**Kick-off: automatic assembly machine with feeder**

Our customer runs several contract-assembly plants where people press small contact discs into moulded strips by hand. It wants a floor-standing machine that takes loose discs, lines them up and sets them into the strip. We expect to build 20 a year. This is a mid-priced product: it must pay back against one operator, but a stopped line costs more than a slightly dearer machine.

**Work (fixed by the customer)**
- Disc: brass, 6 mm diameter, 3 mm high, delivered loose in bags.
- Strip: moulded plastic, 130 x 24 x 14 mm, with two rows of ten pockets at 12 mm pitch both ways. Pockets are 6.1 mm in diameter and 3 mm deep, with a 0.5 mm lead-in.
- An operator loads and unloads the strip by hand, at 750 to 1,000 mm above the floor.

**Performance**
- Fill a strip within 75 s, hand loading excluded.
- Run at least 30 minutes between disc refills.
- Carry 0.1 kg of tool and part at the placing head, and 8 kg at the work holder, for later products.

**Site**
- Fit within 1,000 mm wide, 600 mm deep and 1,450 mm high, with feet and hoses.
- Weigh no more than 150 kg, so that a plant can move it with a pallet truck.
- Stand steady on floors up to 10 mm out of level.
- Indoor factory floor; single-phase 220 V, 500 W; compressed air at 0.5 MPa.

**Safety**
- One emergency stop removes drive power and air. Releasing it must not restart anything.
- Opening the electrical compartment disconnects the mains behind the main switch.
- No hand can reach a moving part during a cycle.

Processes and suppliers are open.

**Design reasoning**

**1. What the work asks for**

Twenty discs in 75 s allows 3.75 s each. A disc weighs about 0.7 g, so position and timing size the machine, not the load. The pocket forgives some error: the disc's radius is 3 mm and the lead-in opens to 3.55 mm, so a disc up to 0.55 mm off centre still finds its way in.

**2. Share the motion between strip and head**

The strip has to come out from under the head for loading, so it may as well make the lengthwise move. A slide carries the strip in X, and a head on a cross beam moves in Y and lifts in Z.

- A fixed strip under an X-Y gantry needs 108 mm of extra head travel for the ten pockets, and leaves the operator loading under the beam.
- A rotary table with two nests hides the loading time, but the target excludes that time. It needs a second set of clamps for no gain against the brief.

The slide travels 250 mm, the head 160 mm and the lift 30 mm. Skirts, coupling and motor take 687 mm of the 700 mm table, which sets the cabinet width.

One disc takes 0.25 + 0.9 + 0.25 + 0.25 + 0.7 + 0.25 = 2.6 s, or 52 s a strip.

**3. Feed from a bowl, then separate one disc**

A 300 mm tube magazine holds 100 discs, only five strips. A vibratory bowl takes them loose. Thirty minutes needs about 690 discs. At 85 mm³ each and 60% packing that is 98 cm³, on average about 6 mm deep inside the spiral.

- Three packs of four leaf springs, leaning 23°, turn an electromagnet's pull into a twist. I estimate resonance near 105 Hz. A fill of discs shifts it, so the controller covers 40 to 140 Hz.
- A 280 mm track on its own linear vibrator queues up to 46 discs, so the head does not wait on each disc from the bowl.
- A shuttle with a 10 mm stroke carries one disc to the pick-up place, and its flank shuts the track meanwhile.
- Bowl, track and shuttle must not touch. The gaps are 1 mm and about 0.5 mm, and shims set each piece slightly above the next.

**4. Screws where there are many stops, air where there are two**

| Axis | Need | Provided |
|---|---|---|
| Slide | about 15 kg x 2.5 m/s² = 38 N, plus friction | 690 N at 250 mm/s |
| Cross | under 2 kg x 2.5 m/s² = 5 N, plus friction | 300 N at 250 mm/s |
| Lift | weight of ram and tool | 75 N up |
| Clamps | hold a 48 g strip | 100 N each |

Both screws have a 10 mm lead. At 90% efficiency the slide needs 690 x 0.01 / (2π x 0.9) = 1.2 N m from a 4.5 N m stepper, and the cross axis 0.53 N m from 1.9 N m. Those motor figures are holding torques. A stepper gives less at the 1,500 rpm of full speed, so the force at speed is to be tested. I accept the slide motor's cost for margin with later fixtures. Angular-contact pairs fix each screw at the motor end, and the far end floats, so the screw can grow with heat.

Four blocks on two 15 mm rails carry the slide. Polyurethane buffers stand 3 mm beyond each end of its travel.

The lift has two positions, so a 16 mm bore cylinder does it. Its stroke is 35 mm for 30 mm of travel, so an adjustable screw on a hard stop ends the descent, not the piston. The cup sits on a sprung stem with 3 mm of stroke, which limits the force on a disc to 1 to 2 N. Raised, a carried disc passes 26 mm above the strip.

**5. Keep the nozzle still**

The beam is a 12 x 71 mm aluminium plate that reaches 267 mm forward of its column. The head hangs 55 mm to one side, so twist matters most. With 20 N of head and the slotted section, 20 x 55 x 267 / (26,000 x 24,000) = 0.00047 rad. At 97 mm below the screw, that moves the nozzle about 0.05 mm, a tenth of the 0.55 mm. The errors of strip, axes and pick-up share the rest and are still to be added up.

Slide and column meet in one 15 mm steel table plate, whose rail seats and dowel holes are cut in one set-up. It weighs 41 kg. A 25 mm plate would add 27 kg and break the mass limit.

**6. Hold the strip against hard edges**

The nest has two ledges. The end clamp presses first, then two side clamps. Acetal pads open 8 mm for loading and spare the plastic. Nest, shuttle and track are hardened tool steel, because discs or moving faces rub on them all day.

**7. Stop, isolate, reset**

The emergency stop acts through a safety relay. Two contactors in series cut the 48 V motor supply and both feeder controllers, and a valve dumps the cylinders' air. The vacuum ejector takes dry air from ahead of the lubricator, and so from ahead of that valve; its branch would stay under pressure, so a second dump valve on the same safety contact vents it. Reset needs the start button. The main switch hangs behind the front panel, and its 45 mm bar handle comes through. At on, the bar stands upright across a 32 mm hole, overlaps the panel by 6.5 mm at each end and holds it shut. At off, it lies level, in line with a slot through the hole, and lets the panel off. On the right wall, the switch would leave the breaker's inlet live with the panel off. If it is turned on without the panel, a door switch trips the earth-leakage breaker. Valves hang outside on the right wall, so their exhaust stays away from the switchgear.

**8. Making 20 a year**

- **Cabinet:** 40 x 40 x 2 mm tube, sawn and welded. Six table pads are faced to one plane after welding, because welding pulls the frame.
- **Panels and covers:** laser-cut sheet, most of it folded, with no dedicated tooling.
- **Main slide, beam and head pieces:** milled from aluminium or steel bar. Dowel pairs use one round hole and one slot, which takes up pitch error.
- **Feeder base:** sand-cast iron with 2° draft on its three spring lugs and stock on machined faces. I accept a dedicated pattern, for a heavy base in one piece.
- **Bowl:** laser-cut and rolled stainless sheet, a wound spiral and a milled chute, welded up on a turned floor, then coated.
- **Bought:** motors, screws, rails, bearings, couplings, cylinders, valves, linear vibrator, sensors and electrics.

**9. Cables and hoses**

Two 18 mm conduits follow the moving bodies, one from the fixture and one from the head. Fixed leads pass the table through grommets, except the screen box's, which run down inside its post. Inside, slotted ducts carry most of the wiring.

**10. Assembly and service**

1. Weld and coat the cabinet; fit feet, switchgear and table plate.
2. Build the slide, its covers and the fixture.
3. Erect the column; fit the escapement and linear vibrator.
4. Build the bowl drive on the bench, with a feeler in its 0.5 mm magnet gap; fit bowl and track.
5. Build beam and head on the bench, lift them onto the column and align the nozzle.
6. Fit screen and buttons, lay cables, hang the main switch and close the front.

The front panel lifts off two pins and is held by magnets. The track cover has its own three screws, for clearing jams.

**11. Check against the brief**

The model that follows doesn't yet have the guard called for below, and it can't be released until the guard is in.

| Target | Verdict |
|---|---|
| 75 s a strip | 52 s of motion plus a few seconds to and from loading; vacuum dwell and feed rate to be tested |
| 30 min between refills | The volume fits; feeding with 0.5 kg of discs to be tested |
| 0.1 kg at head, 8 kg at work holder | Met by the axes: the slide needs 38 N of 690 N and the cross axis 5 N of 300 N, plus friction; this cup itself holds only about 1 N, so a part near 0.1 kg needs a larger one |
| Loading height | Met, 868 mm |
| 1,000 x 600 x 1,450 mm | Met without the guard, at about 865 x 540 x 1,288 mm; to be checked with it |
| 150 kg | Estimated 125 kg before the guard; to be weighed without and with it |
| Floor 10 mm out of level | Met; a foot can extend 17 mm and keep its full thread |
| 220 V, 500 W | Missed at full load: rated outputs total 350 + 100 + 30 + 15 = 495 W, and supply losses take that over 500 W. The drivers' current must be limited, or a smaller motor supply fitted, to stay under it; the real draw is to be tested |
| 0.5 MPa air | Met; cylinder forces are taken at this pressure |
| Emergency stop | Met by the circuit: drive power, the cylinders' air and the ejector's air all go, though a carried disc then drops; no restart on release, to be tested |
| Compartment switch | Met: the panel comes off only with the main switch off; the lead to that switch stays live, behind shrouded terminals |
| No hand near moving parts | **Missed** |
| Mid-priced | Not costed; the price at 20 a year and the payback against one operator must be worked out before release |

The lack of a guard is serious: the 14 mm slots beside the slide's top strip can shear a finger at the ends of travel. Before use, the machine itself must get a guard round all that moves on the table, but with the screen box and button station left outside, and with a loading door that stays locked until everything is at rest and the ram is down, and that blocks every drive while open. The guard must stay inside the 1,000 x 600 x 1,450 mm and under 150 - 125 = 25 kg, less whatever the weighing adds to the estimate.

Other trade-offs:
- The feeder base has no more twisting inertia than the bowl, so it swings about as far on its rubber feet.
- No axis has a brake, and with the air dumped the ram can sink. This stays open: hands need the guard's locked door, and the sunk cup hangs 1 mm below the strip's top, so a coasting head can drag it against the strip or the clamp pads. The cup must be checked after such a stop.
- Apart from the blocks' wipers, only sheet covers protect the slide.

design.py (build123d, millimetres) builds the pieces and their assembly, and ends with product, the parts list, where each made piece names the folder of its shop programs. Its other words: bodies: what moves as one, the first standing still; joins: how the copies of a body hold; joints: a tree, each at 0 in the pose drawn; couples: gears, screws, belts and cables; cables: drawn only; order: each copy with the way it comes from, and how far; show: about six seconds of the product at work; yearly: how many are made in a year; spec: the ratings, loads, sizes and flows of such a product; drives: what moves each axis; tools: tool points with their payload; unit: two parts of one bought reducer or screw. Part 1 of 5:

FILE: design.py
"""Automatic assembly machine: a bowl feeds small discs, and a vacuum head sets them into a strip on a travelling fixture."""
from dataclasses import dataclass
from math import ceil, cos, radians, sin, sqrt, tan

from build123d import *


X, Y, Z = Vector(1, 0, 0), Vector(0, 1, 0), Vector(0, 0, 1)
CUT = Mode.SUBTRACT
BASE = (Align.CENTER, Align.CENTER, Align.MIN)


def frame(origin, z=Z, x=None):
    """A place whose own z and x point the given ways."""
    return Location(Plane(origin, x_dir=x or (Y if abs(z.X) > 0.9 else X), z_dir=z))


def grid(place, xs, ys=(0,)):
    return [place * Pos(x, y) for x in xs for y in ys]


def both(size):
    return (-size / 2, size / 2)


def square(place, pitch):
    return grid(place, both(pitch), both(pitch))


def row(count, pitch):
    return [(k - (count - 1) / 2) * pitch for k in range(count)]


@dataclass
class Screws:
    """Equal screws that join two pieces. Each seat lies on the tapped face, with z toward the head."""
    name: str
    d: float
    length: float
    grip: float  # from the tapped face to the underside of the head
    seats: list
    sunk: float = 0  # depth of the counterbore
    standard: str = "ISO4762"

    def __post_init__(self):
        ALL_SCREWS.append(self)


ALL_SCREWS = []
FLIP = Rot(180, 0, 0)

# ---- Standards and fits
PITCH = {3: 0.5, 4: 0.7, 5: 0.8, 6: 1, 8: 1.25, 12: 1.75}  # ISO 261 coarse
CLEARANCE = {2.9: 3.4, 3: 3.4, 4: 4.5, 5: 5.5, 6: 6.6, 8: 9}  # ISO 273 medium
COUNTERBORE = {3: 6.5, 4: 8, 5: 9.5, 6: 11, 8: 14}
CAP_HEAD = {3: (5.5, 2.5), 4: (7, 3), 5: (8.5, 4), 6: (10, 5), 8: (13, 6)}  # ISO 4762: head, key
PILOT = 2.3  # hole for a 2.9 tapping screw
DOWEL_D, DOWEL_L, DOWEL_TIGHT, DOWEL_SLIP, DOWEL_SLOT = 5, 16, 4.98, 5.02, 6.5
SEAT_PLAY, LEAD_IN, CORNER_R = 0.02, 0.5, 4.5
SHEET, BEND_R = 1.5, 1.5
BUTTON_HOLE, GLAND_HOLE = 22.3, 20.5  # IEC 60947-5-1; M20

# ---- Cabinet
WIDTH, DEPTH, TABLE_Z, TABLE_T = 700, 500, 680, 15
TUBE, TUBE_WALL, TUBE_R, VENT_D = 40, 2, 3, 9
FOOT_Z, FOOT_PLATE_T, PAD_T, FOOT_H = 100, 10, 8, 28
LEG_Z, LEG_TOP = FOOT_Z + FOOT_PLATE_T, TABLE_Z - TABLE_T - PAD_T
SILL_Z, LINTEL_Z = LEG_Z + TUBE, LEG_TOP - TUBE
OPEN_W, OPEN_D, OPEN_H, OPEN_Z = WIDTH - 2 * TUBE, DEPTH - 2 * TUBE, LINTEL_Z - SILL_Z, (SILL_Z + LINTEL_Z) / 2
LEG_XS, LEG_YS = both(WIDTH - TUBE), (TUBE / 2, DEPTH - TUBE / 2)
RAIL_LEVELS = ((LEG_Z + TUBE / 2, -Z), (LEG_TOP - TUBE / 2, Z))
PANEL_FLANGE, PANEL_SET, DOOR_GAP, PANEL_PLAY = 22, 1, 2, 0.6
GRIP_W, GRIP_H, GRIP_SPAN, GRIP_Z, GRIP_HOLE = 96, 38, 440, 551, (88, 30)
DOOR_PIN_SPAN, DOOR_PIN_Y, DOOR_PIN_D, DOOR_PIN_H, DOOR_PIN_COLLAR = 500, 14, 6, 8, 12
TABLE = Pos(0, DEPTH / 2, TABLE_Z)
DOOR = frame((0, PANEL_SET, OPEN_Z), -Y)
PANEL_SEAT = Pos(-PANEL_PLAY / 2, -PANEL_PLAY / 2)  # a panel is pushed into one corner of its opening for welding
REAR_PANEL = frame((0, DEPTH - PANEL_SET, OPEN_Z), Y, -X) * PANEL_SEAT
LEFT_PANEL = frame((PANEL_SET - WIDTH / 2, DEPTH / 2, OPEN_Z), -X, -Y) * PANEL_SEAT
RIGHT_PANEL = frame((WIDTH / 2 - PANEL_SET, DEPTH / 2, OPEN_Z), X, Y) * PANEL_SEAT
GRIPS = grid(DOOR, both(GRIP_SPAN), [GRIP_Z - OPEN_Z])
DOOR_PINS = grid(Pos(0, DOOR_PIN_Y, SILL_Z), both(DOOR_PIN_SPAN))
CATCH_Y, CATCH_HOLES = 30, 30
CATCHES = grid(Pos(0, CATCH_Y, LINTEL_Z), both(DOOR_PIN_SPAN))
DOOR_SWITCH, DOOR_EARTH, STUD_FLANGE_T = Pos(-150, CATCH_Y, LINTEL_Z), DOOR * Pos(250, -180, -SHEET) * FLIP, 1
LINTEL = Pos(0, TUBE / 2, LEG_TOP - TUBE / 2)
FAN, FAN_HOLES = LEFT_PANEL * Pos(0, -90), 105  # 120 mm fan
MAINS_GLAND, SWITCH_BRACKET = RIGHT_PANEL * Pos(-60, 110), Pos(100, 0, LINTEL_Z)
SWITCH_Y, SWITCH_DROP, SWITCH_SLOT, SWITCH_EYE = 9, 52, (50, 20), 32  # the front panel passes over the handle only at off
ISOLATOR = SWITCH_BRACKET * frame((0, SWITCH_Y, -SWITCH_DROP), -Y)
ISOLATOR_HOLES, ISOLATOR_BORE, ISOLATOR_SIZE = 36, 10, (43, 43, 40)  # 48 mm rotary switch
AIR_UNIT, AIR_HOLES = RIGHT_PANEL * Pos(-120, 200), 28
AIR_OUT, AIR_UP, OILER_STEP = 39, 36, 44  # the air line from the bracket's screws; filter to lubricator
AIR_LINE = AIR_UNIT * frame((0, AIR_UP, AIR_OUT), Y, Z)
DRY_PORT = AIR_LINE * frame((-20, 0, 4), -X)  # the regulator's second outlet, ahead of the lubricator

# ---- Valves and ejector hang outside on the right wall, and exhaust there, away from the switchgear
MANIFOLD, MANIFOLD_SIZE, VALVE_COUNT, VALVE_PITCH = RIGHT_PANEL * Pos(135, 10), (120, 58, 25), 4, 19
VALVES = grid(MANIFOLD * Pos(0, 0, MANIFOLD_SIZE[2]), row(VALVE_COUNT, VALVE_PITCH))
SILENCERS = grid(MANIFOLD * frame((12 - MANIFOLD_SIZE[0] / 2, 0, 14), -X), both(30))
DUMP_VALVE, DUMP_SIZE, EJECTOR, EJECTOR_SIZE = MANIFOLD * Pos(-30, -80), (66, 30, 40), MANIFOLD * Pos(0, 175), (70, 30, 30)
DRY_DUMP = EJECTOR * Pos(-95, 0)  # a second dump valve, for the ejector's dry air
WALL_ENTRY, WALL_ENTRY_HOLE = MANIFOLD * Pos(0, 115), (106, 26)
TUBE_WAYS = grid(WALL_ENTRY, row(2 * VALVE_COUNT + 2, VALVE_PITCH / 2)[1:], [6])  # two for each valve, then the vacuum
LEAD_WAYS = [*grid(WALL_ENTRY, row(VALVE_COUNT + 2, VALVE_PITCH), [-6]), WALL_ENTRY * Pos(-2.25 * VALVE_PITCH, 6)]  # dump valve, valves, ejector, second dump valve


def on_table(x, y):
    return Pos(x, y, TABLE_Z)


TABLE_SCREWS = Screws("Table screw", 8, 16, 6.5, grid(Pos(0, 0, TABLE_Z - TABLE_T), (*LEG_XS, 0), LEG_YS), 8.5)
CATCH_SCREWS = Screws("Catch screw", 2.9, 9.5, 2, [s for c in (*CATCHES, DOOR_SWITCH) for s in grid(c * FLIP, both(CATCH_HOLES))], standard="TAPPING")
FAN_SCREWS = Screws("Fan screw", 4, 8, SHEET, square(FAN * Pos(0, 0, -SHEET), FAN_HOLES), standard="ISO7380")
AIR_SCREWS = Screws("Air unit screw", 4, 8, 2 + SHEET, grid(AIR_UNIT * Pos(0, 0, -SHEET), both(AIR_HOLES)))
ISOLATOR_SCREWS = Screws("Isolator screw", 4, 12, 2.5 + SHEET, square(ISOLATOR * Pos(0, 0, -SHEET), ISOLATOR_HOLES), 2.5, "ISO7380")
SWITCH_BRACKET_SCREWS = Screws("Switch bracket screw", 2.9, 9.5, SHEET, grid(SWITCH_BRACKET * Pos(0, 33) * FLIP, both(60)), standard="TAPPING")
VALVE_SCREWS = Screws("Valve screw", 2.9, 9.5, 2, grid(MANIFOLD, both(MANIFOLD_SIZE[0] - 12), both(MANIFOLD_SIZE[1] + 10))
                      + grid(DUMP_VALVE, [0], both(DUMP_SIZE[1] + 10)) + grid(EJECTOR, [0], both(EJECTOR_SIZE[1] + 10))
                      + grid(DRY_DUMP, [0], both(DUMP_SIZE[1] + 10)), standard="TAPPING")


# ---- Screw drives: z runs along the screw toward the motor, from the shoulder at the fixed bearings
@dataclass(frozen=True)
class ScrewDrive:
    d: float
    lead: float
    thread: float  # threaded length
    nut: tuple  # body, length, flange, across its flats, bolt circle, screw
    fixed: tuple  # bearing: bore, outside, width
    floating: tuple
    cap: tuple  # side, thickness, screw pitch
    stub: float  # diameter of the drive end
    coupling: tuple  # diameter, start, length, hub, clamping screw, its length
    motor_z: float
    motor: tuple  # side, length, flange, screw pitch, screw, pilot, shaft, shaft length


SLIDE = ScrewDrive(16, 10, 437, (28, 57, 48, 40, 38, 5), (12, 28, 8), (10, 26, 8), (44, 8, 32), 10,
                   (40, 49, 50, 17, 5, 16), 114, (86, 100, 9, 69.6, 6, 73, 14, 37))  # NEMA 34
CROSS = ScrewDrive(12, 10, 258, (24, 40, 40, 30, 32, 4), (10, 26, 8), (8, 22, 7), (38, 8, 28), 8,
                   (25, 37, 30, 10, 3, 10), 77, (56.4, 100, 5, 47.14, 4, 38.1, 8, 21))  # NEMA 23
FIXED_BLOCK_T, BEARING_LIP, CAP_SPIGOT, SPACER_L, SPACER_WALL = 22, 5, 1.6, 10, 2.5
JOURNAL_L, JOURNAL_THREAD, LOCK_NUT_T, NUT_FLANGE_T, HUB_SLIT = 36, 14, 8, 10, 1.2
PAIR_W = 2 * SLIDE.fixed[2]
CAP_Z = PAIR_W + CAP_SPIGOT
CAP_GAP = CAP_Z + BEARING_LIP - FIXED_BLOCK_T  # the cap stays off its housing, so it clamps even the narrowest pair
NUT_PLAY = 0.5  # a ball nut finds its place on the screw before its flange is tightened


@dataclass(frozen=True)
class Guide:
    """A profile rail and its block."""
    rail: tuple  # width, height, length
    holes: tuple  # count, pitch, screw, counterbore depth
    block: tuple  # width, top, underside, length, steel length
    taps: tuple  # along, across, depth


SLIDE_GUIDE = Guide((15, 15, 420), (7, 60, 4, 5.3), (34, 28, 4.3, 61.4, 39.4), (26, 26, 5))
CROSS_GUIDE = Guide((15, 10, 230), (6, 40, 3, 4.5), (32, 16, 4, 58.8, 43.4), (25, 25, 4))
LIFT_GUIDE = Guide((12, 8, 75), (3, 25, 3, 4.5), (27, 13, 3, 34.7, 21.7), (15, 20, 3.5))


def rail_screws(name, guide, length, rails):
    count, pitch, d, sunk = guide.holes
    return Screws(name, d, length, guide.rail[1] - sunk, [s for rail in rails for s in grid(rail, row(count, pitch))])


def block_seats(guide, blocks):
    return [s for b in blocks for s in grid(b * Pos(0, 0, guide.block[1]), both(guide.taps[0]), both(guide.taps[1]))]


def nut_seats(drive, nut):
    return square(nut, drive.nut[4] / sqrt(2))


def coupling_hubs(drive, axis):
    start, length = drive.coupling[1:3]
    return [axis * Pos(0, 0, start), axis * Pos(0, 0, start + length) * Rot(0, 180, 0)]


def hub_screws(name, drive, hubs):
    d, _, _, hub, thread, length = drive.coupling
    return Screws(name, thread, length, thread + 1, [place * frame((0.33 * d, -HUB_SLIT / 2, hub / 2), Y) for place in hubs], d / 3)


# ---- Fixture slide
SLIDE_Y, SLIDE_RISE, SHOULDER_X, SLIDE_RANGE = 90, 60, 123, (-164, 86)
RAIL_X, RAIL_SPAN, RAIL_SEAT, BLOCK_SPAN = -95, 52, 1, 98
CARRIAGE_X, CARRIAGE_L, CARRIAGE_W, CARRIAGE_T = -57, 142, 94, 12
BUFFER_D, BUFFER_L, BUFFER_STUD = 20, 15, (6, 10)  # the stud's thread and length
CARRIAGE_Z = TABLE_Z - RAIL_SEAT + SLIDE_GUIDE.block[1]
HOUSING_L, HOUSING_W, HOUSING_H, HOUSING_FOOT = 40, 48, 42, (76, 10)
CHEEK_L, CHEEK_T, CHEEK_H, CHEEK_LEDGE = 204, 10, 68, 2
CHEEK_SPAN = CARRIAGE_W + CHEEK_T - 2 * CHEEK_LEDGE
END_BLOCK_W, END_BLOCK_H, END_BLOCK_FOOT, TAIL_BLOCK_X, TAIL_BLOCK_T = 84, 87, (120, 15), -320, 20
MOTOR_PLATE_W, MOTOR_PLATE_H, MOTOR_PLATE_T = 100, 103, 12
SKIRT_L, SKIRT_H, SKIRT_SPAN, SKIRT_FOOT, SKIRT_TOP, SKIRT_HOLES = 515, 77, 154, 13, 20, (-189, 18, 225)
STRIP_L, STRIP_W, STRIP_T, STANDOFF_L = 456, 86, 3, 18
END_COVER_W, END_COVER_H, SHAFT_SLOT = SKIRT_SPAN - 2 * SHEET - 1, SKIRT_H - 2 * SHEET - 0.5, 16
SWITCH_SIZE, SWITCH_OFFSET, HOME_AT, SENSE_GAP = (30, 18, 10), 65, 30, 2
SENSE_LEAD, LIMIT_MARGIN = 4, 1.5  # a sensor sees an edge this far from its middle; the limits trip this far beyond the range
FLAG_W, FLAG_TOE, FLAG_HOLES = 20, 17, (20, 32)


def sensor_places(travel, home, target_w):
    beyond = target_w / 2 + SENSE_LEAD + LIMIT_MARGIN
    return travel[0] - beyond, home, travel[1] + beyond


SLIDE_AXIS = frame((SHOULDER_X, SLIDE_Y, TABLE_Z + SLIDE_RISE), X, Y)
SLIDE_RAILS = grid(Pos(RAIL_X, SLIDE_Y, TABLE_Z - RAIL_SEAT), [0], both(RAIL_SPAN))
SLIDE_BLOCKS = grid(Pos(CARRIAGE_X, SLIDE_Y, TABLE_Z - RAIL_SEAT), both(BLOCK_SPAN), both(RAIL_SPAN))
CARRIAGE = Pos(CARRIAGE_X, SLIDE_Y, CARRIAGE_Z)
HOUSING = CARRIAGE * Pos(0, 0, CARRIAGE_T)
SLIDE_NUT = SLIDE_AXIS * Pos(0, 0, CARRIAGE_X + HOUSING_L / 2 - SHOULDER_X)
SLIDE_HUBS = coupling_hubs(SLIDE, SLIDE_AXIS)
CHEEKS = [CARRIAGE * Rot(0, 0, turn) * Pos(0, -CHEEK_SPAN / 2) for turn in (0, 180)]
DRIVE_BLOCK = on_table(SHOULDER_X - BEARING_LIP + FIXED_BLOCK_T / 2, SLIDE_Y)
TAIL_BLOCK = on_table(TAIL_BLOCK_X, SLIDE_Y)
MOTOR_PLATE = on_table(SHOULDER_X + SLIDE.motor_z - MOTOR_PLATE_T / 2, SLIDE_Y)
SKIRTS = [on_table((SKIRT_L - WIDTH) / 2, SLIDE_Y) * Rot(0, 0, turn) * Pos(0, -SKIRT_SPAN / 2) for turn in (0, 180)]
STRIP = Pos(RAIL_X, SLIDE_Y, TABLE_Z + END_BLOCK_H)
END_COVER = TAIL_BLOCK * Pos(-TAIL_BLOCK_T / 2 - STANDOFF_L, 0)
DRIVE_COVER = DRIVE_BLOCK * frame((FIXED_BLOCK_T / 2 + STANDOFF_L, 0, 0), X)
STANDOFFS = [place for end, x in ((TAIL_BLOCK, -TAIL_BLOCK_T / 2), (DRIVE_BLOCK, FIXED_BLOCK_T / 2))
             for place in grid(end * frame((x, 0, 40), X if x > 0 else -X), both(60))]
BUFFER_RISE = CARRIAGE_Z + CARRIAGE_T / 2 - TABLE_Z
BUFFERS = [TAIL_BLOCK * frame((TAIL_BLOCK_T / 2, 0, BUFFER_RISE), X), DRIVE_BLOCK * frame((-FIXED_BLOCK_T / 2, 0, BUFFER_RISE), -X)]
SLIDE_SWITCHES = [on_table(CARRIAGE_X + at, SLIDE_Y + SWITCH_OFFSET) for at in sensor_places(SLIDE_RANGE, HOME_AT, FLAG_W)]
FLAG = CHEEKS[1] * Pos(0, -CHEEK_T / 2)
SLIDE_DOWELS = [*grid(TAIL_BLOCK, [0], both(60)), *grid(DRIVE_BLOCK, [0], both(60)), *grid(MOTOR_PLATE, [0], both(84))]


def switch_screws(name, switches):
    return Screws(name, 3, 12, 6.5, [s for switch in switches for s in grid(switch, [14], both(10))], 3.5)


SLIDE_RAIL_SCREWS = rail_screws("Slide rail screw", SLIDE_GUIDE, 16, SLIDE_RAILS)
CARRIAGE_SCREWS = Screws("Carriage screw", 4, 12, 7.6, block_seats(SLIDE_GUIDE, SLIDE_BLOCKS), 4.4)
HOUSING_SCREWS = Screws("Nut housing screw", 5, 20, HOUSING_FOOT[1], grid(HOUSING, both(24), both(65)))
SLIDE_NUT_SCREWS = Screws("Slide nut screw", 5, 20, NUT_FLANGE_T, nut_seats(SLIDE, SLIDE_NUT))
CHEEK_SCREWS = Screws("Cheek screw", 5, 20, CHEEK_T - CHEEK_LEDGE,
                      [s for c in CHEEKS for s in grid(c * frame((0, CHEEK_T / 2 - CHEEK_LEDGE, CARRIAGE_T / 2), -Y), (*both(BLOCK_SPAN), *both(46)))])
END_BLOCK_SCREWS = Screws("End block screw", 6, 25, END_BLOCK_FOOT[1], [s for b in (TAIL_BLOCK, DRIVE_BLOCK) for s in grid(b, [0], both(106))])
SLIDE_CAP_SCREWS = Screws("Slide cap screw", 4, 16, SLIDE.cap[1] + CAP_GAP, square(SLIDE_AXIS * Pos(0, 0, FIXED_BLOCK_T - BEARING_LIP), SLIDE.cap[2]))
SLIDE_HUB_SCREWS = hub_screws("Slide hub screw", SLIDE, SLIDE_HUBS)
MOTOR_PLATE_SCREWS = Screws("Motor plate screw", 6, 25, TABLE_T, grid(MOTOR_PLATE * FLIP, [0], both(50)))
SLIDE_MOTOR_SCREWS = Screws("Slide motor screw", 6, 20, SLIDE.motor[2], square(SLIDE_AXIS * Pos(0, 0, SLIDE.motor_z), SLIDE.motor[3]))
SKIRT_SCREWS = Screws("Skirt screw", 4, 8, SHEET, [s for skirt in SKIRTS for s in grid(skirt, SKIRT_HOLES, [-7.5])])
STRIP_SCREWS = Screws("Top strip screw", 4, 10, STRIP_T, grid(STRIP, both(STRIP_L - 12), both(56)), standard="ISO7380")
END_COVER_SCREWS = Screws("End cover screw", 4, 8, SHEET, [s * Pos(0, 0, STANDOFF_L) for s in STANDOFFS], standard="ISO7380")
SLIDE_SWITCH_SCREWS = switch_screws("Slide sensor screw", SLIDE_SWITCHES)
FLAG_SCREWS = Screws("Flag screw", 4, 8, SHEET, grid(FLAG * frame((0, 0, 0), -Y), [0], FLAG_HOLES))

# ---- Compact cylinders, 16 bore: z runs out along the rod from the front face, the ports face -y
CYLINDER_SIDE, CYLINDER_DEAD, CYLINDER_HOLES, ROD_D, ROD_OUT, PORT_IN, ROD_HOLE = 29, 35, 18, 8, 4.5, 6, 11
SHORT_STROKE, LIFT_STROKE = 10, 35
JOINT_D, JOINT_NECK_D, JOINT_COLLAR, JOINT_NECK, JOINT_HEAD, JOINT_STUD = 8, 5, 7.5, 4.1, 3.9, 8  # floating joint, set with thread lock
JOINT_FLATS, TEE_LIP, TEE_ROOM, TEE_NECK, TEE_W = 6, 4, 4.4, 5.6, 14  # its spanner size and its slot
SOCKET_RISE, SOCKET_REACH = 9, 17  # a flow control's tube socket from its port


def ports(cylinder, stroke, ways):
    """The rod-end and the rear port; each fitting is swivelled toward its tube."""
    spots = [cylinder * frame((0, -CYLINDER_SIDE / 2, z), -Y) for z in (-PORT_IN, PORT_IN - CYLINDER_DEAD - stroke)]
    return [frame(spot.position, Plane(spot).z_dir, way) for spot, way in zip(spots, ways)]


def reed_places(cylinder, stroke, travel):
    return [cylinder * Rot(0, 0, turn) * Pos(CYLINDER_SIDE / 2 - 2, 0, z) for turn, z in ((0, travel - stroke - 6), (180, -stroke - 6))]


# ---- The work: discs set into two rows of pockets
PART_D, PART_H, WORK_Z = 6, 3, 868
WORK_L, WORK_W, WORK_H, POCKETS, POCKET_PITCH = 130, 24, 14, 10, 12

# ---- Fixture
FIXTURE_W, FIXTURE_T, RISER_SIZE, RISER_XS = 116, 12, (24, 64, 47), (-116, 10)
DECK_L, DECK_W, DECK_T, DECK_X, DECK_Y = 186, 64, 12, -58, 116
WALL_T, SIDE_WALL_H, END_WALL_H, END_WALL_L = 12, 34, 31, 43
NEST_T, LEDGE_W, LEDGE_H, NEST_APRON = 8, 9, 10, 18
JAW_L, JAW_T, JAW_H, SLEEVE_L, CLAMP_TRAVEL, CLAMP_XS = 22, 10, 13.8, 8, 8, (-110, -30)
JAW_REACH = ROD_OUT + CLAMP_TRAVEL + SLEEVE_L + JAW_T
FIXTURE = CARRIAGE * Pos(0, 0, CHEEK_H)
FIXTURE_TOP = CARRIAGE_Z + CHEEK_H + FIXTURE_T
RISERS = grid(Pos(0, DECK_Y, FIXTURE_TOP), RISER_XS)
DECK = Pos(DECK_X, DECK_Y, FIXTURE_TOP + RISER_SIZE[2])
DECK_TOP, CLAMP_Z = WORK_Z - WORK_H - NEST_T, WORK_Z - WORK_H / 2
DECK_FRONT, DECK_END = DECK_Y - DECK_W / 2, DECK_X + DECK_L / 2
WORK_X, WORK_Y = DECK_END - JAW_REACH - WORK_L / 2, DECK_FRONT + JAW_REACH + WORK_W / 2
NEST = Pos(WORK_X, WORK_Y, DECK_TOP)
SIDE_WALL = Pos(DECK_X, DECK_FRONT + WALL_T / 2, DECK_TOP)
END_WALL = Pos(DECK_END - WALL_T / 2, WORK_Y, DECK_TOP) * Rot(0, 0, 90)
CLAMPS = [*[frame((x, DECK_FRONT, CLAMP_Z), Y, X) for x in CLAMP_XS], frame((DECK_END, WORK_Y, CLAMP_Z), -X, Z)]
CLAMP_RODS = [clamp * Pos(0, 0, ROD_OUT + CLAMP_TRAVEL) for clamp in CLAMPS]
JAWS = [rod * Pos(0, 0, SLEEVE_L) * Rot(0, 0, turn) for rod, turn in zip(CLAMP_RODS, (0, 0, 90))]
NEST_DOWELS = grid(NEST, both(70))
JUNCTION, JUNCTION_SIZE = Pos(-143, 50, FIXTURE_TOP), (26, 26, 40)
CONDUIT_D, GLAND_L, BRACKET_W, BRACKET_FOOT, BRACKET_T, CONDUIT_RISE = 18, 34, 34, 22, 3, 32
CONDUIT_BRACKET = Pos(CARRIAGE_X + CHEEK_L / 2, 66, FIXTURE_TOP)
FIXTURE_GLAND = CONDUIT_BRACKET * frame((0, 0, CONDUIT_RISE), X)

FIXTURE_SCREWS = Screws("Fixture screw", 5, 16, 6.6, grid(FIXTURE, row(3, 88), both(CHEEK_SPAN)), 5.4)
RISER_SCREWS = Screws("Riser screw", 5, 16, 6.6, [s for r in RISERS for s in grid(r * FLIP, [0], (-8, 22))], 5.4)
NEST_SCREWS = Screws("Nest screw", 5, 25, DECK_T + 2.6, [s for r in RISERS for s in grid(r * Pos(0, 0, RISER_SIZE[2]), [0], (-11, 14))], 5.4)
WALL_SCREWS = Screws("Side wall screw", 4, 40, SIDE_WALL_H - 4.4, grid(SIDE_WALL, (-84, -12, 76)), 4.4)
END_WALL_SCREWS = Screws("End wall screw", 4, 40, END_WALL_H, grid(END_WALL, both(34)))
CLAMP_SCREWS = Screws("Clamp mounting screw", 4, 16, WALL_T - 4.4, [s for c in CLAMPS for s in square(c, CYLINDER_HOLES)], 4.4)
JAW_SCREWS = Screws("Rod screw", 4, 20, SLEEVE_L + 5, CLAMP_RODS, 5)  # set with thread lock
JUNCTION_SCREWS = Screws("Junction screw", 4, 12, 4, grid(JUNCTION, [18], both(14)))
BRACKET_SCREWS = Screws("Conduit bracket screw", 4, 12, BRACKET_T, grid(CONDUIT_BRACKET, [-14], both(18)))

# ---- Column and cross beam
CROSS_X, CROSS_Z, CROSS_RANGE = -83, 965, (-148, 12)
BEAM_X, BEAM_T, BEAM_FRONT, BEAM_REAR, BEAM_Z, BEAM_TOP = -116, 12, 78, 400, 922, 993  # BEAM_X: its left face
BEAM_W, END_PLATE_T, FRONT_PLATE_Z, CROSS_PLATE_SIZE = 54, 8, 944, (62, 58)
SUPPORT_SIDE, SUPPORT_T, SUPPORT_PILOT, SUPPORT_CIRCLE = 35, 7, 28, 35  # FF10 support unit
COVER_L, COVER_H, CROSS_RAIL_Z, CROSS_SWITCH_Z = 315, 52, 940, 983
COLUMN_W, COLUMN_D, COLUMN_LAP, COLUMN_STEP, COLUMN_FOOT = 40, 55, 63, 16, (90, 100, 18)
COLUMN_GROOVE, RAIL_LIP = 3, (1.5, 5)  # they line up the column and the cross rail
TARGET_W, TARGET_T, TARGET_HOLES = 18, 4, (20, 32)  # steel plate on the head that covers a sensor's whole face
TRACK_Y = 268
HEAD_X, HEAD_Y = -165, TRACK_Y - SHORT_STROKE
BRACKET_SIZE, TONGUE_T, TONGUE_Y, SLOT_W = (32, 40, 24), 12, HEAD_Y + 16, 14  # nut bracket
CROSS_AXIS = frame((CROSS_X, BEAM_REAR + END_PLATE_T - CROSS.motor_z, CROSS_Z), Y, Z)
BEAM = Pos(BEAM_X, BEAM_FRONT, BEAM_Z)
COLUMN_FOOT_AT = on_table(BEAM_X + COLUMN_STEP - COLUMN_W / 2, BEAM_REAR - COLUMN_D / 2)
COLUMN = COLUMN_FOOT_AT * Pos(0, 0, COLUMN_FOOT[2] - COLUMN_GROOVE)


def on_beam(y, z):
    return frame((BEAM_X, y, z), -X, Y)


def across_screw(y):
    """A place on the cross screw, seen from the front: x to the right, y up."""
    return frame((CROSS_X, y, CROSS_Z), -Y)


FRONT_PLATE, SUPPORT = across_screw(BEAM_FRONT), across_screw(BEAM_FRONT - END_PLATE_T)
CROSS_BEARING_BLOCK = across_screw(CROSS_AXIS.position.Y + FIXED_BLOCK_T - BEARING_LIP)
CROSS_MOTOR_PLATE, NUT_BRACKET = across_screw(BEAM_REAR + END_PLATE_T), across_screw(TONGUE_Y + BRACKET_SIZE[2] / 2)
CROSS_NUT, CROSS_HUBS = frame(NUT_BRACKET.position, Y, Z), coupling_hubs(CROSS, CROSS_AXIS)
CROSS_RAIL, CROSS_BLOCK = on_beam(BEAM_FRONT + CROSS_GUIDE.rail[2] / 2, CROSS_RAIL_Z), on_beam(HEAD_Y, CROSS_RAIL_Z)
SLOT_ENDS = [on_beam(TONGUE_Y + at + side * ((BRACKET_SIZE[2] + SLOT_W) / 2 + LIMIT_MARGIN + 1), CROSS_Z) for at, side in zip(CROSS_RANGE, (-1, 1))]
CROSS_SWITCHES = [on_beam(HEAD_Y + at, CROSS_SWITCH_Z) for at in sensor_places(CROSS_RANGE, -45, TARGET_W)]
BEAM_COVER = Pos(BEAM_X, BEAM_FRONT - END_PLATE_T, BEAM_TOP)
BEARING_BLOCK_Y = CROSS_BEARING_BLOCK.position.Y - FIXED_BLOCK_T / 2
COLUMN_DOWELS = grid(COLUMN_FOOT_AT, both(66))
BEAM_DOWELS = grid(frame((BEAM_X + BEAM_T, BEARING_BLOCK_Y + 5, CROSS_Z), X), [0], both(44))
BEAM_END = frame((BEAM_X + BEAM_T / 2, BEAM_REAR, CROSS_Z), Y)
CROSS_PLATE_DOWELS = grid(BEAM_END, [0], both(32))

COLUMN_SCREWS = Screws("Column screw", 8, 25, 6.5, grid(COLUMN * FLIP, [0], both(32)), 8.5)
COLUMN_FOOT_SCREWS = Screws("Column foot screw", 8, 30, COLUMN_FOOT[2], grid(COLUMN_FOOT_AT, both(66), both(76)))
BEAM_SCREWS = Screws("Beam screw", 6, 25, 14, grid(on_beam(BEAM_REAR - 33, BEAM_Z + 32), both(22), both(40)), 10)
CROSS_RAIL_SCREWS = rail_screws("Cross rail screw", CROSS_GUIDE, 12, [CROSS_RAIL])
FRONT_PLATE_SCREWS = Screws("Front plate screw", 4, 16, END_PLATE_T, grid(FRONT_PLATE, [BEAM_X + BEAM_T / 2 - CROSS_X], (-14, 4, 22)))
SUPPORT_SCREWS = Screws("Support screw", 3, 12, SUPPORT_T - 2, square(SUPPORT, SUPPORT_CIRCLE / sqrt(2)), 2)
BEARING_BLOCK_SCREWS = Screws("Bearing housing screw", 5, 20, BEAM_T,
                              grid(on_beam(BEARING_BLOCK_Y - 4, CROSS_Z) * Pos(0, 0, -BEAM_T), [0], both(44)))
CROSS_CAP_SCREWS = Screws("Cross cap screw", 4, 16, CROSS.cap[1] + CAP_GAP, square(CROSS_BEARING_BLOCK * FLIP, CROSS.cap[2]))
CROSS_HUB_SCREWS = hub_screws("Cross hub screw", CROSS, CROSS_HUBS)
CROSS_PLATE_SCREWS = Screws("Rear plate screw", 4, 12, 3.6, grid(BEAM_END, [0], both(14)), 4.4)
CROSS_MOTOR_SCREWS = Screws("Cross motor screw", 4, 12, CROSS.motor[2], square(CROSS_AXIS * Pos(0, 0, CROSS.motor_z), CROSS.motor[3]))
CROSS_NUT_SCREWS = Screws("Cross nut screw", 4, 20, NUT_FLANGE_T, nut_seats(CROSS, CROSS_NUT))
BEAM_COVER_SCREWS = Screws("Beam cover screw", 4, 8, SHEET, grid(Pos(CROSS_X, 0, BEAM_TOP), [0], (BEAM_FRONT - END_PLATE_T / 2, BEARING_BLOCK_Y))
                           + grid(Pos(BEAM_X + BEAM_T / 2, 0, BEAM_TOP), [0], (160, 315)), standard="ISO7380")
CROSS_SWITCH_SCREWS = switch_screws("Cross sensor screw", CROSS_SWITCHES)

# ---- Head
LIFT_TRAVEL, HEAD_PLATE_T, HEAD_PLATE_YS, HEAD_PLATE_Z, HEAD_PLATE_H = 30, 10, (-20, 30), 884, 160
NOZZLE_L, NOZZLE_STROKE, NOZZLE_PRESS = 24, 3, 1  # sprung holder: its length on a part, its stroke
NOZZLE_STUD, HOLDER_L, STEM_D, NOZZLE_BORE, CUP_D, CUP_H = 8, 12, 4, 2.2, 5, 5
RAM_T, RAM_W, RAM_H, RAM_BLOCK, RAM_PORT, RAM_LUG = 20, 30, 52, 22, 30, (28, 38)
MOUNT_L, MOUNT_W, MOUNT_T, STOP_SIZE, STOP_Y, STOP_SCREW_L = 39, 40, 10, (30, 12, 26), 24, 25
MAST_T, MAST_X, MAST_Z = 4, -21, 30  # thickness, and the conduit's end from the head plate's top rear edge
HEAD_PLATE = Pos(BEAM_X - CROSS_GUIDE.block[1] - HEAD_PLATE_T, HEAD_Y, HEAD_PLATE_Z)
RAM_Z = WORK_Z + NOZZLE_L
RAM = Pos(HEAD_X, HEAD_Y, RAM_Z)
LIFT_ROD = frame((HEAD_X, HEAD_Y, RAM_Z + RAM_H + JOINT_COLLAR), -Z, Y)
LIFT_CYLINDER = LIFT_ROD * Pos(0, 0, -ROD_OUT - LIFT_TRAVEL)
MOUNT = Pos(HEAD_PLATE.position.X, HEAD_Y, LIFT_CYLINDER.position.Z - MOUNT_T)
LIFT_BLOCK = frame((HEAD_PLATE.position.X, HEAD_Y, RAM_Z + RAM_BLOCK), -X, Z)
LIFT_RAIL = LIFT_BLOCK * Pos(LIFT_TRAVEL / 2, 0)
STOP = HEAD_PLATE * Pos(0, STOP_Y)
STOP_NUT = RAM * Pos(0, STOP_Y, RAM_LUG[1])
VACUUM_PORT = RAM * frame((-RAM_T / 2, 0, RAM_PORT), -X)
MAST = HEAD_PLATE * frame((HEAD_PLATE_T / 2, HEAD_PLATE_YS[1] + MAST_T, HEAD_PLATE_H), -Y)
HEAD_GLAND = MAST * Pos(MAST_X, MAST_Z) * FLIP
TARGET = frame((BEAM_X - CROSS_GUIDE.block[1], HEAD_Y, CROSS_SWITCH_Z), X)
FILTER, FILTER_L = Pos(-242, HEAD_Y, 998), 32

HEAD_PLATE_SCREWS = Screws("Head plate screw", 3, 10, 6.6, block_seats(CROSS_GUIDE, [CROSS_BLOCK]), 3.4)
TONGUE_SCREWS = Screws("Tongue screw", 4, 16, 5.6, grid(on_beam(TONGUE_Y, CROSS_Z) * Pos(0, 0, CROSS_GUIDE.block[1]), both(12)), 4.4)
LIFT_RAIL_SCREWS = rail_screws("Lift rail screw", LIFT_GUIDE, 10, [LIFT_RAIL])
RAM_SCREWS = Screws("Ram screw", 3, 16, 13, block_seats(LIFT_GUIDE, [LIFT_BLOCK]), 7)
MOUNT_SCREWS = Screws("Mount screw", 4, 12, 5.6, grid(MOUNT * frame((0, 0, MOUNT_T / 2), X), both(28)), 4.4)
LIFT_SCREWS = Screws("Lift mounting screw", 4, 12, 5.6, square(LIFT_CYLINDER, CYLINDER_HOLES), 4.4)
STOP_SCREWS = Screws("Depth stop screw", 4, 12, 5.6, grid(STOP * frame((0, 0, STOP_SIZE[2] / 2), X), [0], both(10)), 4.4)
DEPTH_SCREW = Screws("Depth screw", 4, STOP_SCREW_L, HEAD_PLATE_Z + STOP_SIZE[2] + STOP_SCREW_L - STOP_NUT.position.Z, [STOP_NUT])
TARGET_SCREWS = Screws("Target screw", 4, 12, TARGET_T, grid(TARGET, [0], TARGET_HOLES))
MAST_SCREWS = Screws("Mast screw", 4, 12, MAST_T, grid(MAST * Pos(0, 0, MAST_T) * FLIP, [0], (8, 28)))

# ---- Escapement: its origin lies under the shuttle's middle line, at the pick-up place
FEED_Z, FEED_GAP, GROOVE_W, POCKET_D = WORK_Z - PART_H, 0.5, PART_D + 0.4, PART_D + 0.1
SHIM_T, FOOT_SHIM_T, CHUTE_DROP = 1, 5, 0.5  # shims are chosen at assembly: the shuttle level with the work, the track 0.1 over it, the chute over that
SHUTTLE_W, SHUTTLE_T, SHUTTLE_H, SHUTTLE_YS, SHUTTLE_NEST_YS, SHUTTLE_PLAY = 20, 10, 18, (-12, 32), (-8, 17), 0.08
WAY_XS, WAY_YS, WAY_FLOOR, STAND_SIZE = (-22, 18), (-18, 44), 20, (30, 40)
WAY_GROOVE, WAY_FENCE_YS = 2, (-8, 3.5)
KEEPER_XS, KEEPER_YS, KEEPER_H, GATE_PLATE_T, GATE_PLATE_H = (-22, -2), (-10, 30), 12, 10, 41
WAY = Pos(HEAD_X + POCKET_D / 2 - SHUTTLE_W / 2, HEAD_Y, WORK_Z - SHUTTLE_H)
KEEPER = WAY * Pos(0, 0, SHUTTLE_T)
STAND_SHIM = on_table(WAY.position.X, TRACK_Y)
STAND = STAND_SHIM * Pos(0, 0, SHIM_T)
STAND_DOWELS = grid(STAND_SHIM, both(18))
GATE_PLATE = WAY * Pos(0, WAY_YS[1], -WAY_FLOOR)
GATE_CYLINDER = WAY * frame((0, WAY_YS[1] + GATE_PLATE_T, SHUTTLE_T / 2), -Y, -Z)
GATE_ROD = GATE_CYLINDER * Pos(0, 0, ROD_OUT + SHORT_STROKE)
SENSOR_L, SENSOR_THREAD = 19, 10
PART_SENSOR = frame((WAY.position.X + KEEPER_XS[0], TRACK_Y, FEED_Z + PART_H / 2), -X)

STAND_SCREWS = Screws("Stand screw", 6, 25, TABLE_T + SHIM_T, grid(STAND * FLIP, [0], both(22)))
WAY_SCREWS = Screws("Shuttle guide screw", 5, 20, 10, grid(WAY * Pos(0, SHORT_STROKE, WAY_GROOVE - WAY_FLOOR), [0], both(22)), 8)
KEEPER_SCREWS = Screws("Keeper screw", 4, 20, KEEPER_H, grid(KEEPER * Pos(-16, SHORT_STROKE), [0], both(28)))
GATE_PLATE_SCREWS = Screws("Escapement plate screw", 4, 16, GATE_PLATE_T, grid(GATE_PLATE * frame((0, 0, 7), Y), both(22)))
GATE_SCREWS = Screws("Escapement mounting screw", 4, 12, 5.6, square(GATE_CYLINDER, CYLINDER_HOLES), 4.4)

# ---- Track and linear vibrator
TRACK_X, TRACK_END, TRACK_YS, TRACK_H, GROOVE_H = HEAD_X + POCKET_D / 2 + FEED_GAP, 118.5, (-6, 14), 8, PART_H + 0.5
TRACK_L, LID_T, LID_Y, LID_WINDOW = TRACK_END - TRACK_X, 3, -2.5, 5
MOUTH_W, MOUTH_L, TRACK_SCREW_Y, CARRIER_LIP = 8.4, 12, 8.5, (3, 2)
VIBRATOR_X, VIBRATOR_SIZE, CARRIER_SIZE = -62, (140, 44, 92), (176, 20, 28.5)
TRACK = Pos(TRACK_X, TRACK_Y, FEED_Z + GROOVE_H - TRACK_H)
TRACK_LID = TRACK * Pos(0, 0, TRACK_H)
CARRIER = Pos(VIBRATOR_X, TRACK_Y + sum(TRACK_YS) / 2, TRACK.position.Z - CARRIER_SIZE[2])
VIBRATOR = CARRIER * Pos(0, 0, -VIBRATOR_SIZE[2])
PLINTH_SHIM = on_table(VIBRATOR_X, CARRIER.position.Y)
PLINTH = PLINTH_SHIM * Pos(0, 0, SHIM_T)
FULL_SENSOR, FULL_SENSOR_L = TRACK * Pos(200, 0) * FLIP, TRACK_H - GROOVE_H - 1  # its lens lies clear under the parts

PLINTH_SCREWS = Screws("Plinth screw", 6, 25, TABLE_T + SHIM_T, grid(PLINTH * FLIP, both(90)))
VIBRATOR_SCREWS = Screws("Vibrator screw, thread lock", 5, 16, 8, grid(VIBRATOR, both(128), both(32)))
CARRIER_SCREWS = Screws("Carrier screw, thread lock", 5, 20, 12, grid(CARRIER, both(60)), CARRIER_SIZE[2] - 12)
TRACK_SCREWS = Screws("Track screw, thread lock", 3, 12, TRACK_H - 3.4, grid(TRACK * Pos(VIBRATOR_X - TRACK_X, TRACK_SCREW_Y), row(4, 48)), 3.4)
TRACK_LID_SCREWS = Screws("Track cover screw", 4, 10, LID_T, grid(TRACK_LID * Pos((TRACK_L - MOUTH_L) / 2, TRACK_SCREW_Y), row(3, 118)))  # clear of the beam

# ---- Bowl feeder: angles count from +x, seen from above; the parts climb clockwise
BOWL_X, BOWL_Y, BOWL_Z, BOWL_R, BOWL_H = 160, 362, 801.5, 85, 92
FLOOR_RIM, FLOOR_HUB, FLOOR_HUB_R = 4, 12, 12
SPIRAL_W, SPIRAL_PITCH, SPIRAL_TURNS = 10, 24, 2.5
BAND_SHIFT, BAND_END, BAND_SLOPE, NOTCH_END, NOTCH_SLANT = 6, -78, 11, -124, 18
FENCE_R, FENCE_SHIFT, FENCE_FROM, FENCE_H = 82, 7.5, 60, 6  # with the band it makes a lane that narrows from 10.3 to 7.5
DISH_R, DISH_AT, DISH_LEDGE, RECESS_ARC, RECESS_R = 25, 76, 5.5, 24, 1.6
LEDGE_Z = FEED_Z + CHUTE_DROP - SHEET - BOWL_Z
CHUTE_X, CHUTE_YS, CHUTE_FLOOR, CHUTE_GAP = 19, (-5.5, BOWL_Y - BOWL_R - SHEET - TRACK_Y), 3, 1
WIPER_FROM, WIPER_ARC, WIPER_Z = -95, 20, 57.5  # 3.8 to 5.2 over the spiral: one flat part passes under it
RETURN_FROM, RETURN_ARC = -143, 22
PAN_XS, PAN_Y, PAN_TURN, PAN_Z, PAN_H = (-60, 47), -101, 78, 8, 49
FEEDER_FOOT, FEEDER_FEET_R, BASE_D, BASE_RIM, BASE_STEP_D, BASE_H, BASE_PAD = 20, 56, 148, 16, 142, 26, (76, 2)
DISC_D, DISC_T, DRAFT, FOOT_STUD, FOOT_TAP = 140, 13, 2, 18, 6
DISC_RELIEF, BOWL_WASHER = (80, 0.5), (8.4, 16, 1.6)  # the bowl is clamped outside the relief, where friction has a long arm
LEAF_FREE, LEAF_W, LEAF_T, LEAF_R, LEAF_LEAN, LEAF_TURN = 34, 12, 0.8, 55, 23, -10
LEAVES, LEAF_SPACER_T, LEAF_CLAMP_L, LEAF_CLAMP_T, LUG_W, LUG_BACK, BOWL_TWIST = 4, 0.5, 12, 4, 20, 17, 0.2
LEAF_HOLES, PACK_T = LEAF_FREE + LEAF_CLAMP_L, LEAVES * (LEAF_T + LEAF_SPACER_T) - LEAF_SPACER_T
ARMATURE_SIZE, MAGNET_GAP, MAGNET_HOLES = (60, 32, 8), 0.5, (30, 56)  # a feeler lies in the gap while the leaves are tightened
SHROUD_H, SHROUD_FROM, SHROUD_ARC = 62, 20, 232
BOWL = Pos(BOWL_X, BOWL_Y, BOWL_Z)
FEEDER_BASE = Pos(BOWL_X, BOWL_Y, TABLE_Z + FOOT_SHIM_T + FEEDER_FOOT) * Rot(0, 0, LEAF_TURN)
DISC = BOWL * Rot(0, 0, LEAF_TURN) * Pos(0, 0, -DISC_T)
LEAF_RISE = (DISC.position.Z - FEEDER_BASE.position.Z - BASE_H) / 2  # the springs' middle over the base
THIRDS = (0, 120, 240)
STATIONS = [FEEDER_BASE * Rot(0, 0, turn) * Pos(0, -LEAF_R, BASE_H + LEAF_RISE) * Rot(0, LEAF_LEAN - 90, 0) for turn in THIRDS]
LEAF_SEATS = [station * Rot(0, turn, 0) * Pos(-LEAF_HOLES / 2, 0, -PACK_T / 2) for turn in (0, 180) for station in STATIONS]
LEAF_PLACES = [station * Pos(0, 0, z - LEAF_T / 2) for station in STATIONS for z in row(LEAVES, LEAF_T + LEAF_SPACER_T)]
LEAF_SPACERS = [(n, end) for n, leaf in enumerate(LEAF_PLACES, 1) if n % LEAVES for end in grid(leaf * Pos(0, 0, LEAF_T), both(LEAF_HOLES))]
BOWL_DOWELS = grid(DISC * Pos(0, 0, DISC_T), [0], both(50))
FEEDER_FEET = [FEEDER_BASE * Rot(0, 0, turn) * Pos(0, FEEDER_FEET_R) for turn in THIRDS]
ARMATURE = DISC * FLIP
COIL_SHIM = FEEDER_BASE * Pos(0, 0, BASE_H + BASE_PAD[1])
MAGNET = COIL_SHIM * Pos(0, 0, SHIM_T)
MAGNET_H = DISC.position.Z - ARMATURE_SIZE[2] - MAGNET_GAP - MAGNET.position.Z
SHROUD = Pos(BOWL_X, BOWL_Y, FEEDER_BASE.position.Z + BASE_RIM)
SHROUD_GROMMET = SHROUD * Rot(0, 0, 195) * frame((BASE_STEP_D / 2 + SHEET, 0, 32), X)

LEAF_SCREWS = Screws("Leaf screw, thread lock", 6, 20, PACK_T + LEAF_CLAMP_T, LEAF_SEATS)
FEEDER_FOOT_SCREWS = Screws("Feeder foot screw", 6, 25, TABLE_T + FOOT_SHIM_T, [foot * Pos(0, 0, -FEEDER_FOOT) * FLIP for foot in FEEDER_FEET])
MAGNET_SCREWS = Screws("Magnet screw, thread lock", 5, 16, 6, grid(MAGNET, *map(both, MAGNET_HOLES)))
ARMATURE_SCREWS = Screws("Armature screw, thread lock", 4, 12, 3.6, grid(ARMATURE, both(40)), 4.4)
# The centre bolt is set with thread lock, as are the screws of shroud and feet
BOWL_BOLT = Screws("Centre bolt", 8, 30, DISC_RELIEF[1] + FLOOR_HUB + BOWL_WASHER[2], [BOWL * Pos(0, 0, -DISC_RELIEF[1])])
SHROUD_SCREWS = Screws("Shroud screw", 4, 8, SHEET,
                       [SHROUD * Rot(0, 0, turn) * frame((BASE_STEP_D / 2, 0, 5), X) for turn in (45, 135, 225)], standard="ISO7380")

# ---- Post, screen box and button station
POST_X, POST_Y, POST_D, POST_WALL, FLANGE_D, FLANGE_T, FLANGE_HOLES, FLANGE_BORE = 215, 470, 30, 2, 60, 5, 32, 24
BOX_W, BOX_H, BOX_Y, BOX_Z = 230, 220, 440, 1068
BOX_D, LID_FLANGE, LID_PLAY = 75, 16, 1
PANEL_SIZE, PANEL_CUTOUT, DISPLAY_SIZE, PANEL_RISE = (200, 146), (192, 138), (154, 88), 25  # 7-inch panel
BUTTON_SPAN, BUTTON_DROP, LEGEND_W, LEGEND_H, LEGEND_T = 128, 82, 30, 33, 0.5
POST_FLANGES = [on_table(POST_X, POST_Y), Pos(POST_X, POST_Y, BOX_Z) * FLIP]
BOX = frame((POST_X, BOX_Y, BOX_Z + BOX_H / 2), -Y)
DOUBLER, DOUBLER_SIZE = Pos(POST_X, POST_Y, BOX_Z + SHEET), (90, 52, 5)
BOX_LID = BOX * Pos(0, -LID_PLAY / 2, -BOX_D) * Rot(0, 180, 0)
TOUCH_PANEL = BOX * Pos(0, PANEL_RISE)
PANEL_CLIPS = [clip for turn in (0, 180) for clip in grid(TOUCH_PANEL * Rot(0, 0, turn), [PANEL_CUTOUT[0] / 2 - 0.2], both(100))]
LEGENDS = grid(BOX, both(BUTTON_SPAN), [-BUTTON_DROP])
SELECTOR, EMERGENCY_STOP = [legend * Pos(0, 0, LEGEND_T) for legend in LEGENDS]
STATION, STATION_SIZE = on_table(-312, 385), (62, 110, 78)
STATION_BUTTONS = grid(STATION * Pos(0, 0, STATION_SIZE[2]), [0], both(48))
TABLE_GLANDS = [on_table(294, 190), on_table(-160, 443), on_table(275, 395)]  # fixture, head, and a plugged spare
ENTRIES = {  # grommets that seal round each lead: place, diameters of the leads
    "Motor grommet": (on_table(295, 75), (6, 6)), "Station grommet": (on_table(-262, 310), (5,)),
    "Beam grommet": (on_table(-96, 442), (5, 2.5, 2.5, 2.5, 5)), "Escapement grommet": (on_table(-205, 335), (2.5, 2.5, 4, 4, 2.5)),
    "Feeder grommet": (on_table(62, 336), (5, 3, 5, 2.5))}
ENTRY_CIRCLE, POST_HOLE = 10, on_table(POST_X, POST_Y - 12)
SPARE_HOLES = [*grid(on_table(209, 103), [0], both(114)), *grid(on_table(-274, 456), [0], both(56))]
CABLE_HOLE_D, SWITCH_LEAD = 20.5, 34
LEAD_HOLES, LEAD_HOLE_D = [switch * Pos(SWITCH_LEAD, 0) for switch in SLIDE_SWITCHES], 9

POST_SCREWS = Screws("Post screw", 4, 16, FLANGE_T, square(POST_FLANGES[0], FLANGE_HOLES))
BOX_SCREWS = Screws("Box screw", 4, 12, FLANGE_T + SHEET, square(POST_FLANGES[1] * Pos(0, 0, -SHEET), FLANGE_HOLES))
CLIP_SCREWS = Screws("Clip screw", 4, 25, 5 + SHEET, [clip * Pos(5, 0, -20) * FLIP for clip in PANEL_CLIPS])
LID_SCREWS = Screws("Lid screw", 2.9, 9.5, SHEET, [BOX * frame((side * (BOX_W / 2 - SHEET), y, 10 - BOX_D), side * X)
                                                   for side in (-1, 1) for y in both(110)]
                    + grid(BOX * frame((0, SHEET - BOX_H / 2, 10 - BOX_D), -Y), both(80)), standard="TAPPING")
STATION_SCREWS = Screws("Station screw", 4, 20, TABLE_T, grid(STATION * FLIP, [16], both(80)))
CLINCH_NUTS = [seat * FLIP for seat in AIR_SCREWS.seats]
CLINCH_HOLE = 5.4

# ---- Dowels, in pairs: the piece they are pressed into, their places, how far they stand out
DOWEL_OUT, THIN_DOWEL_OUT, BOWL_DOWEL_OUT = DOWEL_L / 2, 7, 5
TABLE_DOWELS = SLIDE_DOWELS + COLUMN_DOWELS + STAND_DOWELS

DOWELS = [(host, place * Pos(0, 0, out - DOWEL_L)) for host, places, out in (
    ("Table plate", TABLE_DOWELS, DOWEL_OUT), ("Deck", NEST_DOWELS, THIN_DOWEL_OUT), ("Beam", BEAM_DOWELS, DOWEL_OUT),
    ("Beam", CROSS_PLATE_DOWELS, THIN_DOWEL_OUT), ("Top disc", BOWL_DOWELS, BOWL_DOWEL_OUT)) for place in places]

# ---- Mounting plate in the cabinet: x to the right, y up, z toward the front panel
PLATE_W, PLATE_H, PLATE_T, BAR_W, BAR_T, BAR_SPAN = 600, 440, 2, 25, 6, 410
PLATE = frame((0, DEPTH - TUBE - PLATE_T, OPEN_Z), -Y)
BARS = grid(PLATE * Pos(0, 0, -PLATE_T), [0], both(BAR_SPAN))
DIN_L, DIN_W, DIN_H = 530, 35, 7.5  # EN 60715 top-hat rail
DIN_RAIL = PLATE * Pos(-24, 100)
MODULES = {  # places along the rail, width, height, depth, terminals a side
    "Earth leakage breaker": ((-236,), 54, 82, 68, 3), "Circuit breaker": ((-190, -58, -21), 36, 82, 68, 2),
    "Contactor": ((-147, -101), 45, 78, 82, 5), "Safety relay": ((12,), 22.5, 100, 110, 4),
    "PLC": ((92,), 130, 90, 75, 20), "Terminal row": ((211,), 104, 48, 42, 20)}
UNITS = {  # places, width, height, depth
    "Motor supply": ([(-230, -72)], 115, 215, 30), "Slide driver": ([(-125, -100)], 53, 135, 97),
    "Cross driver": ([(-60, -100)], 34, 105, 76), "Feeder controller": ([(10, -100), (85, -100)], 58, 130, 90),
    "Control supply": ([(205, -115)], 97, 129, 30)}
DUCT_W, DUCT_H, DUCT_WALL, DUCT_SLOT, DUCT_PITCH = 40, 60, 2, 9, 16  # slotted wiring duct
DUCT_X, UPPER_DUCT, LOWER_DUCT, WIRE_DEPTH = 265, 188, 12, 32
DUCT_SLOTS = {"Upper duct": 34, "Lower duct": 26, "Side duct": 7}
DUCTS = {"Upper duct": PLATE * Pos(DUCT_X - row(DUCT_SLOTS["Upper duct"], DUCT_PITCH)[-1], UPPER_DUCT),
         "Lower duct": PLATE * Pos(DUCT_X - row(DUCT_SLOTS["Lower duct"], DUCT_PITCH)[-1], LOWER_DUCT),
         "Side duct": PLATE * Pos(DUCT_X, (UPPER_DUCT + LOWER_DUCT) / 2) * Rot(0, 0, 90)}
LUG_T, LUG_L, LOCK_WASHER_T = 0.8, 16, 0.6
EARTH_POINTS = [BARS[0] * Pos(-150, 0, PLATE_T), FEEDER_BASE * Rot(0, 0, -45) * Pos(52, 0, BASE_H) * Rot(0, 0, 40),
                DOOR_EARTH * Pos(0, 0, STUD_FLANGE_T) * Rot(0, 0, 180)]


def duct_length(name):
    return (DUCT_SLOTS[name] - 1) * DUCT_PITCH + DUCT_W


def module_places(name):
    return grid(DIN_RAIL * Pos(0, 0, DIN_H), MODULES[name][0])


def unit_places(name):
    return [PLATE * Pos(x, y) for x, y in UNITS[name][0]]


PLATE_SCREWS = Screws("Mounting plate screw", 6, 10, PLATE_T, [s for bar in BARS for s in grid(bar, both(PLATE_W - 16))])
GEAR_SCREWS = Screws("Switchgear screw", 2.9, 9.5, 2,
                     [s for name, (_, _, h, _) in UNITS.items() for unit in unit_places(name) for s in grid(unit, [0], both(h + 10))],
                     standard="TAPPING")
DUCT_SCREWS = Screws("Duct screw", 2.9, 9.5, DUCT_WALL, [s for name, duct in DUCTS.items() for s in grid(duct, both(duct_length(name) - 60))],
                     standard="TAPPING")
CABINET_EARTH = Screws("Cabinet earth screw", 5, 10, PLATE_T + LOCK_WASHER_T + LUG_T, [EARTH_POINTS[0] * Pos(0, 0, -PLATE_T)])
FEEDER_EARTH = Screws("Feeder earth screw", 5, 10, LOCK_WASHER_T + LUG_T, EARTH_POINTS[1:2])
DIN_SCREWS = Screws("Top-hat screw", 2.9, 9.5, 1, grid(DIN_RAIL, row(4, 160)), standard="TAPPING")


# ======== Features that many pieces share; each works on the part that is being built
def block(xs, ys, zs, mode=Mode.ADD):
    with Locations((sum(xs) / 2, sum(ys) / 2, sum(zs) / 2)):
        Box(xs[1] - xs[0], ys[1] - ys[0], zs[1] - zs[0], mode=mode)
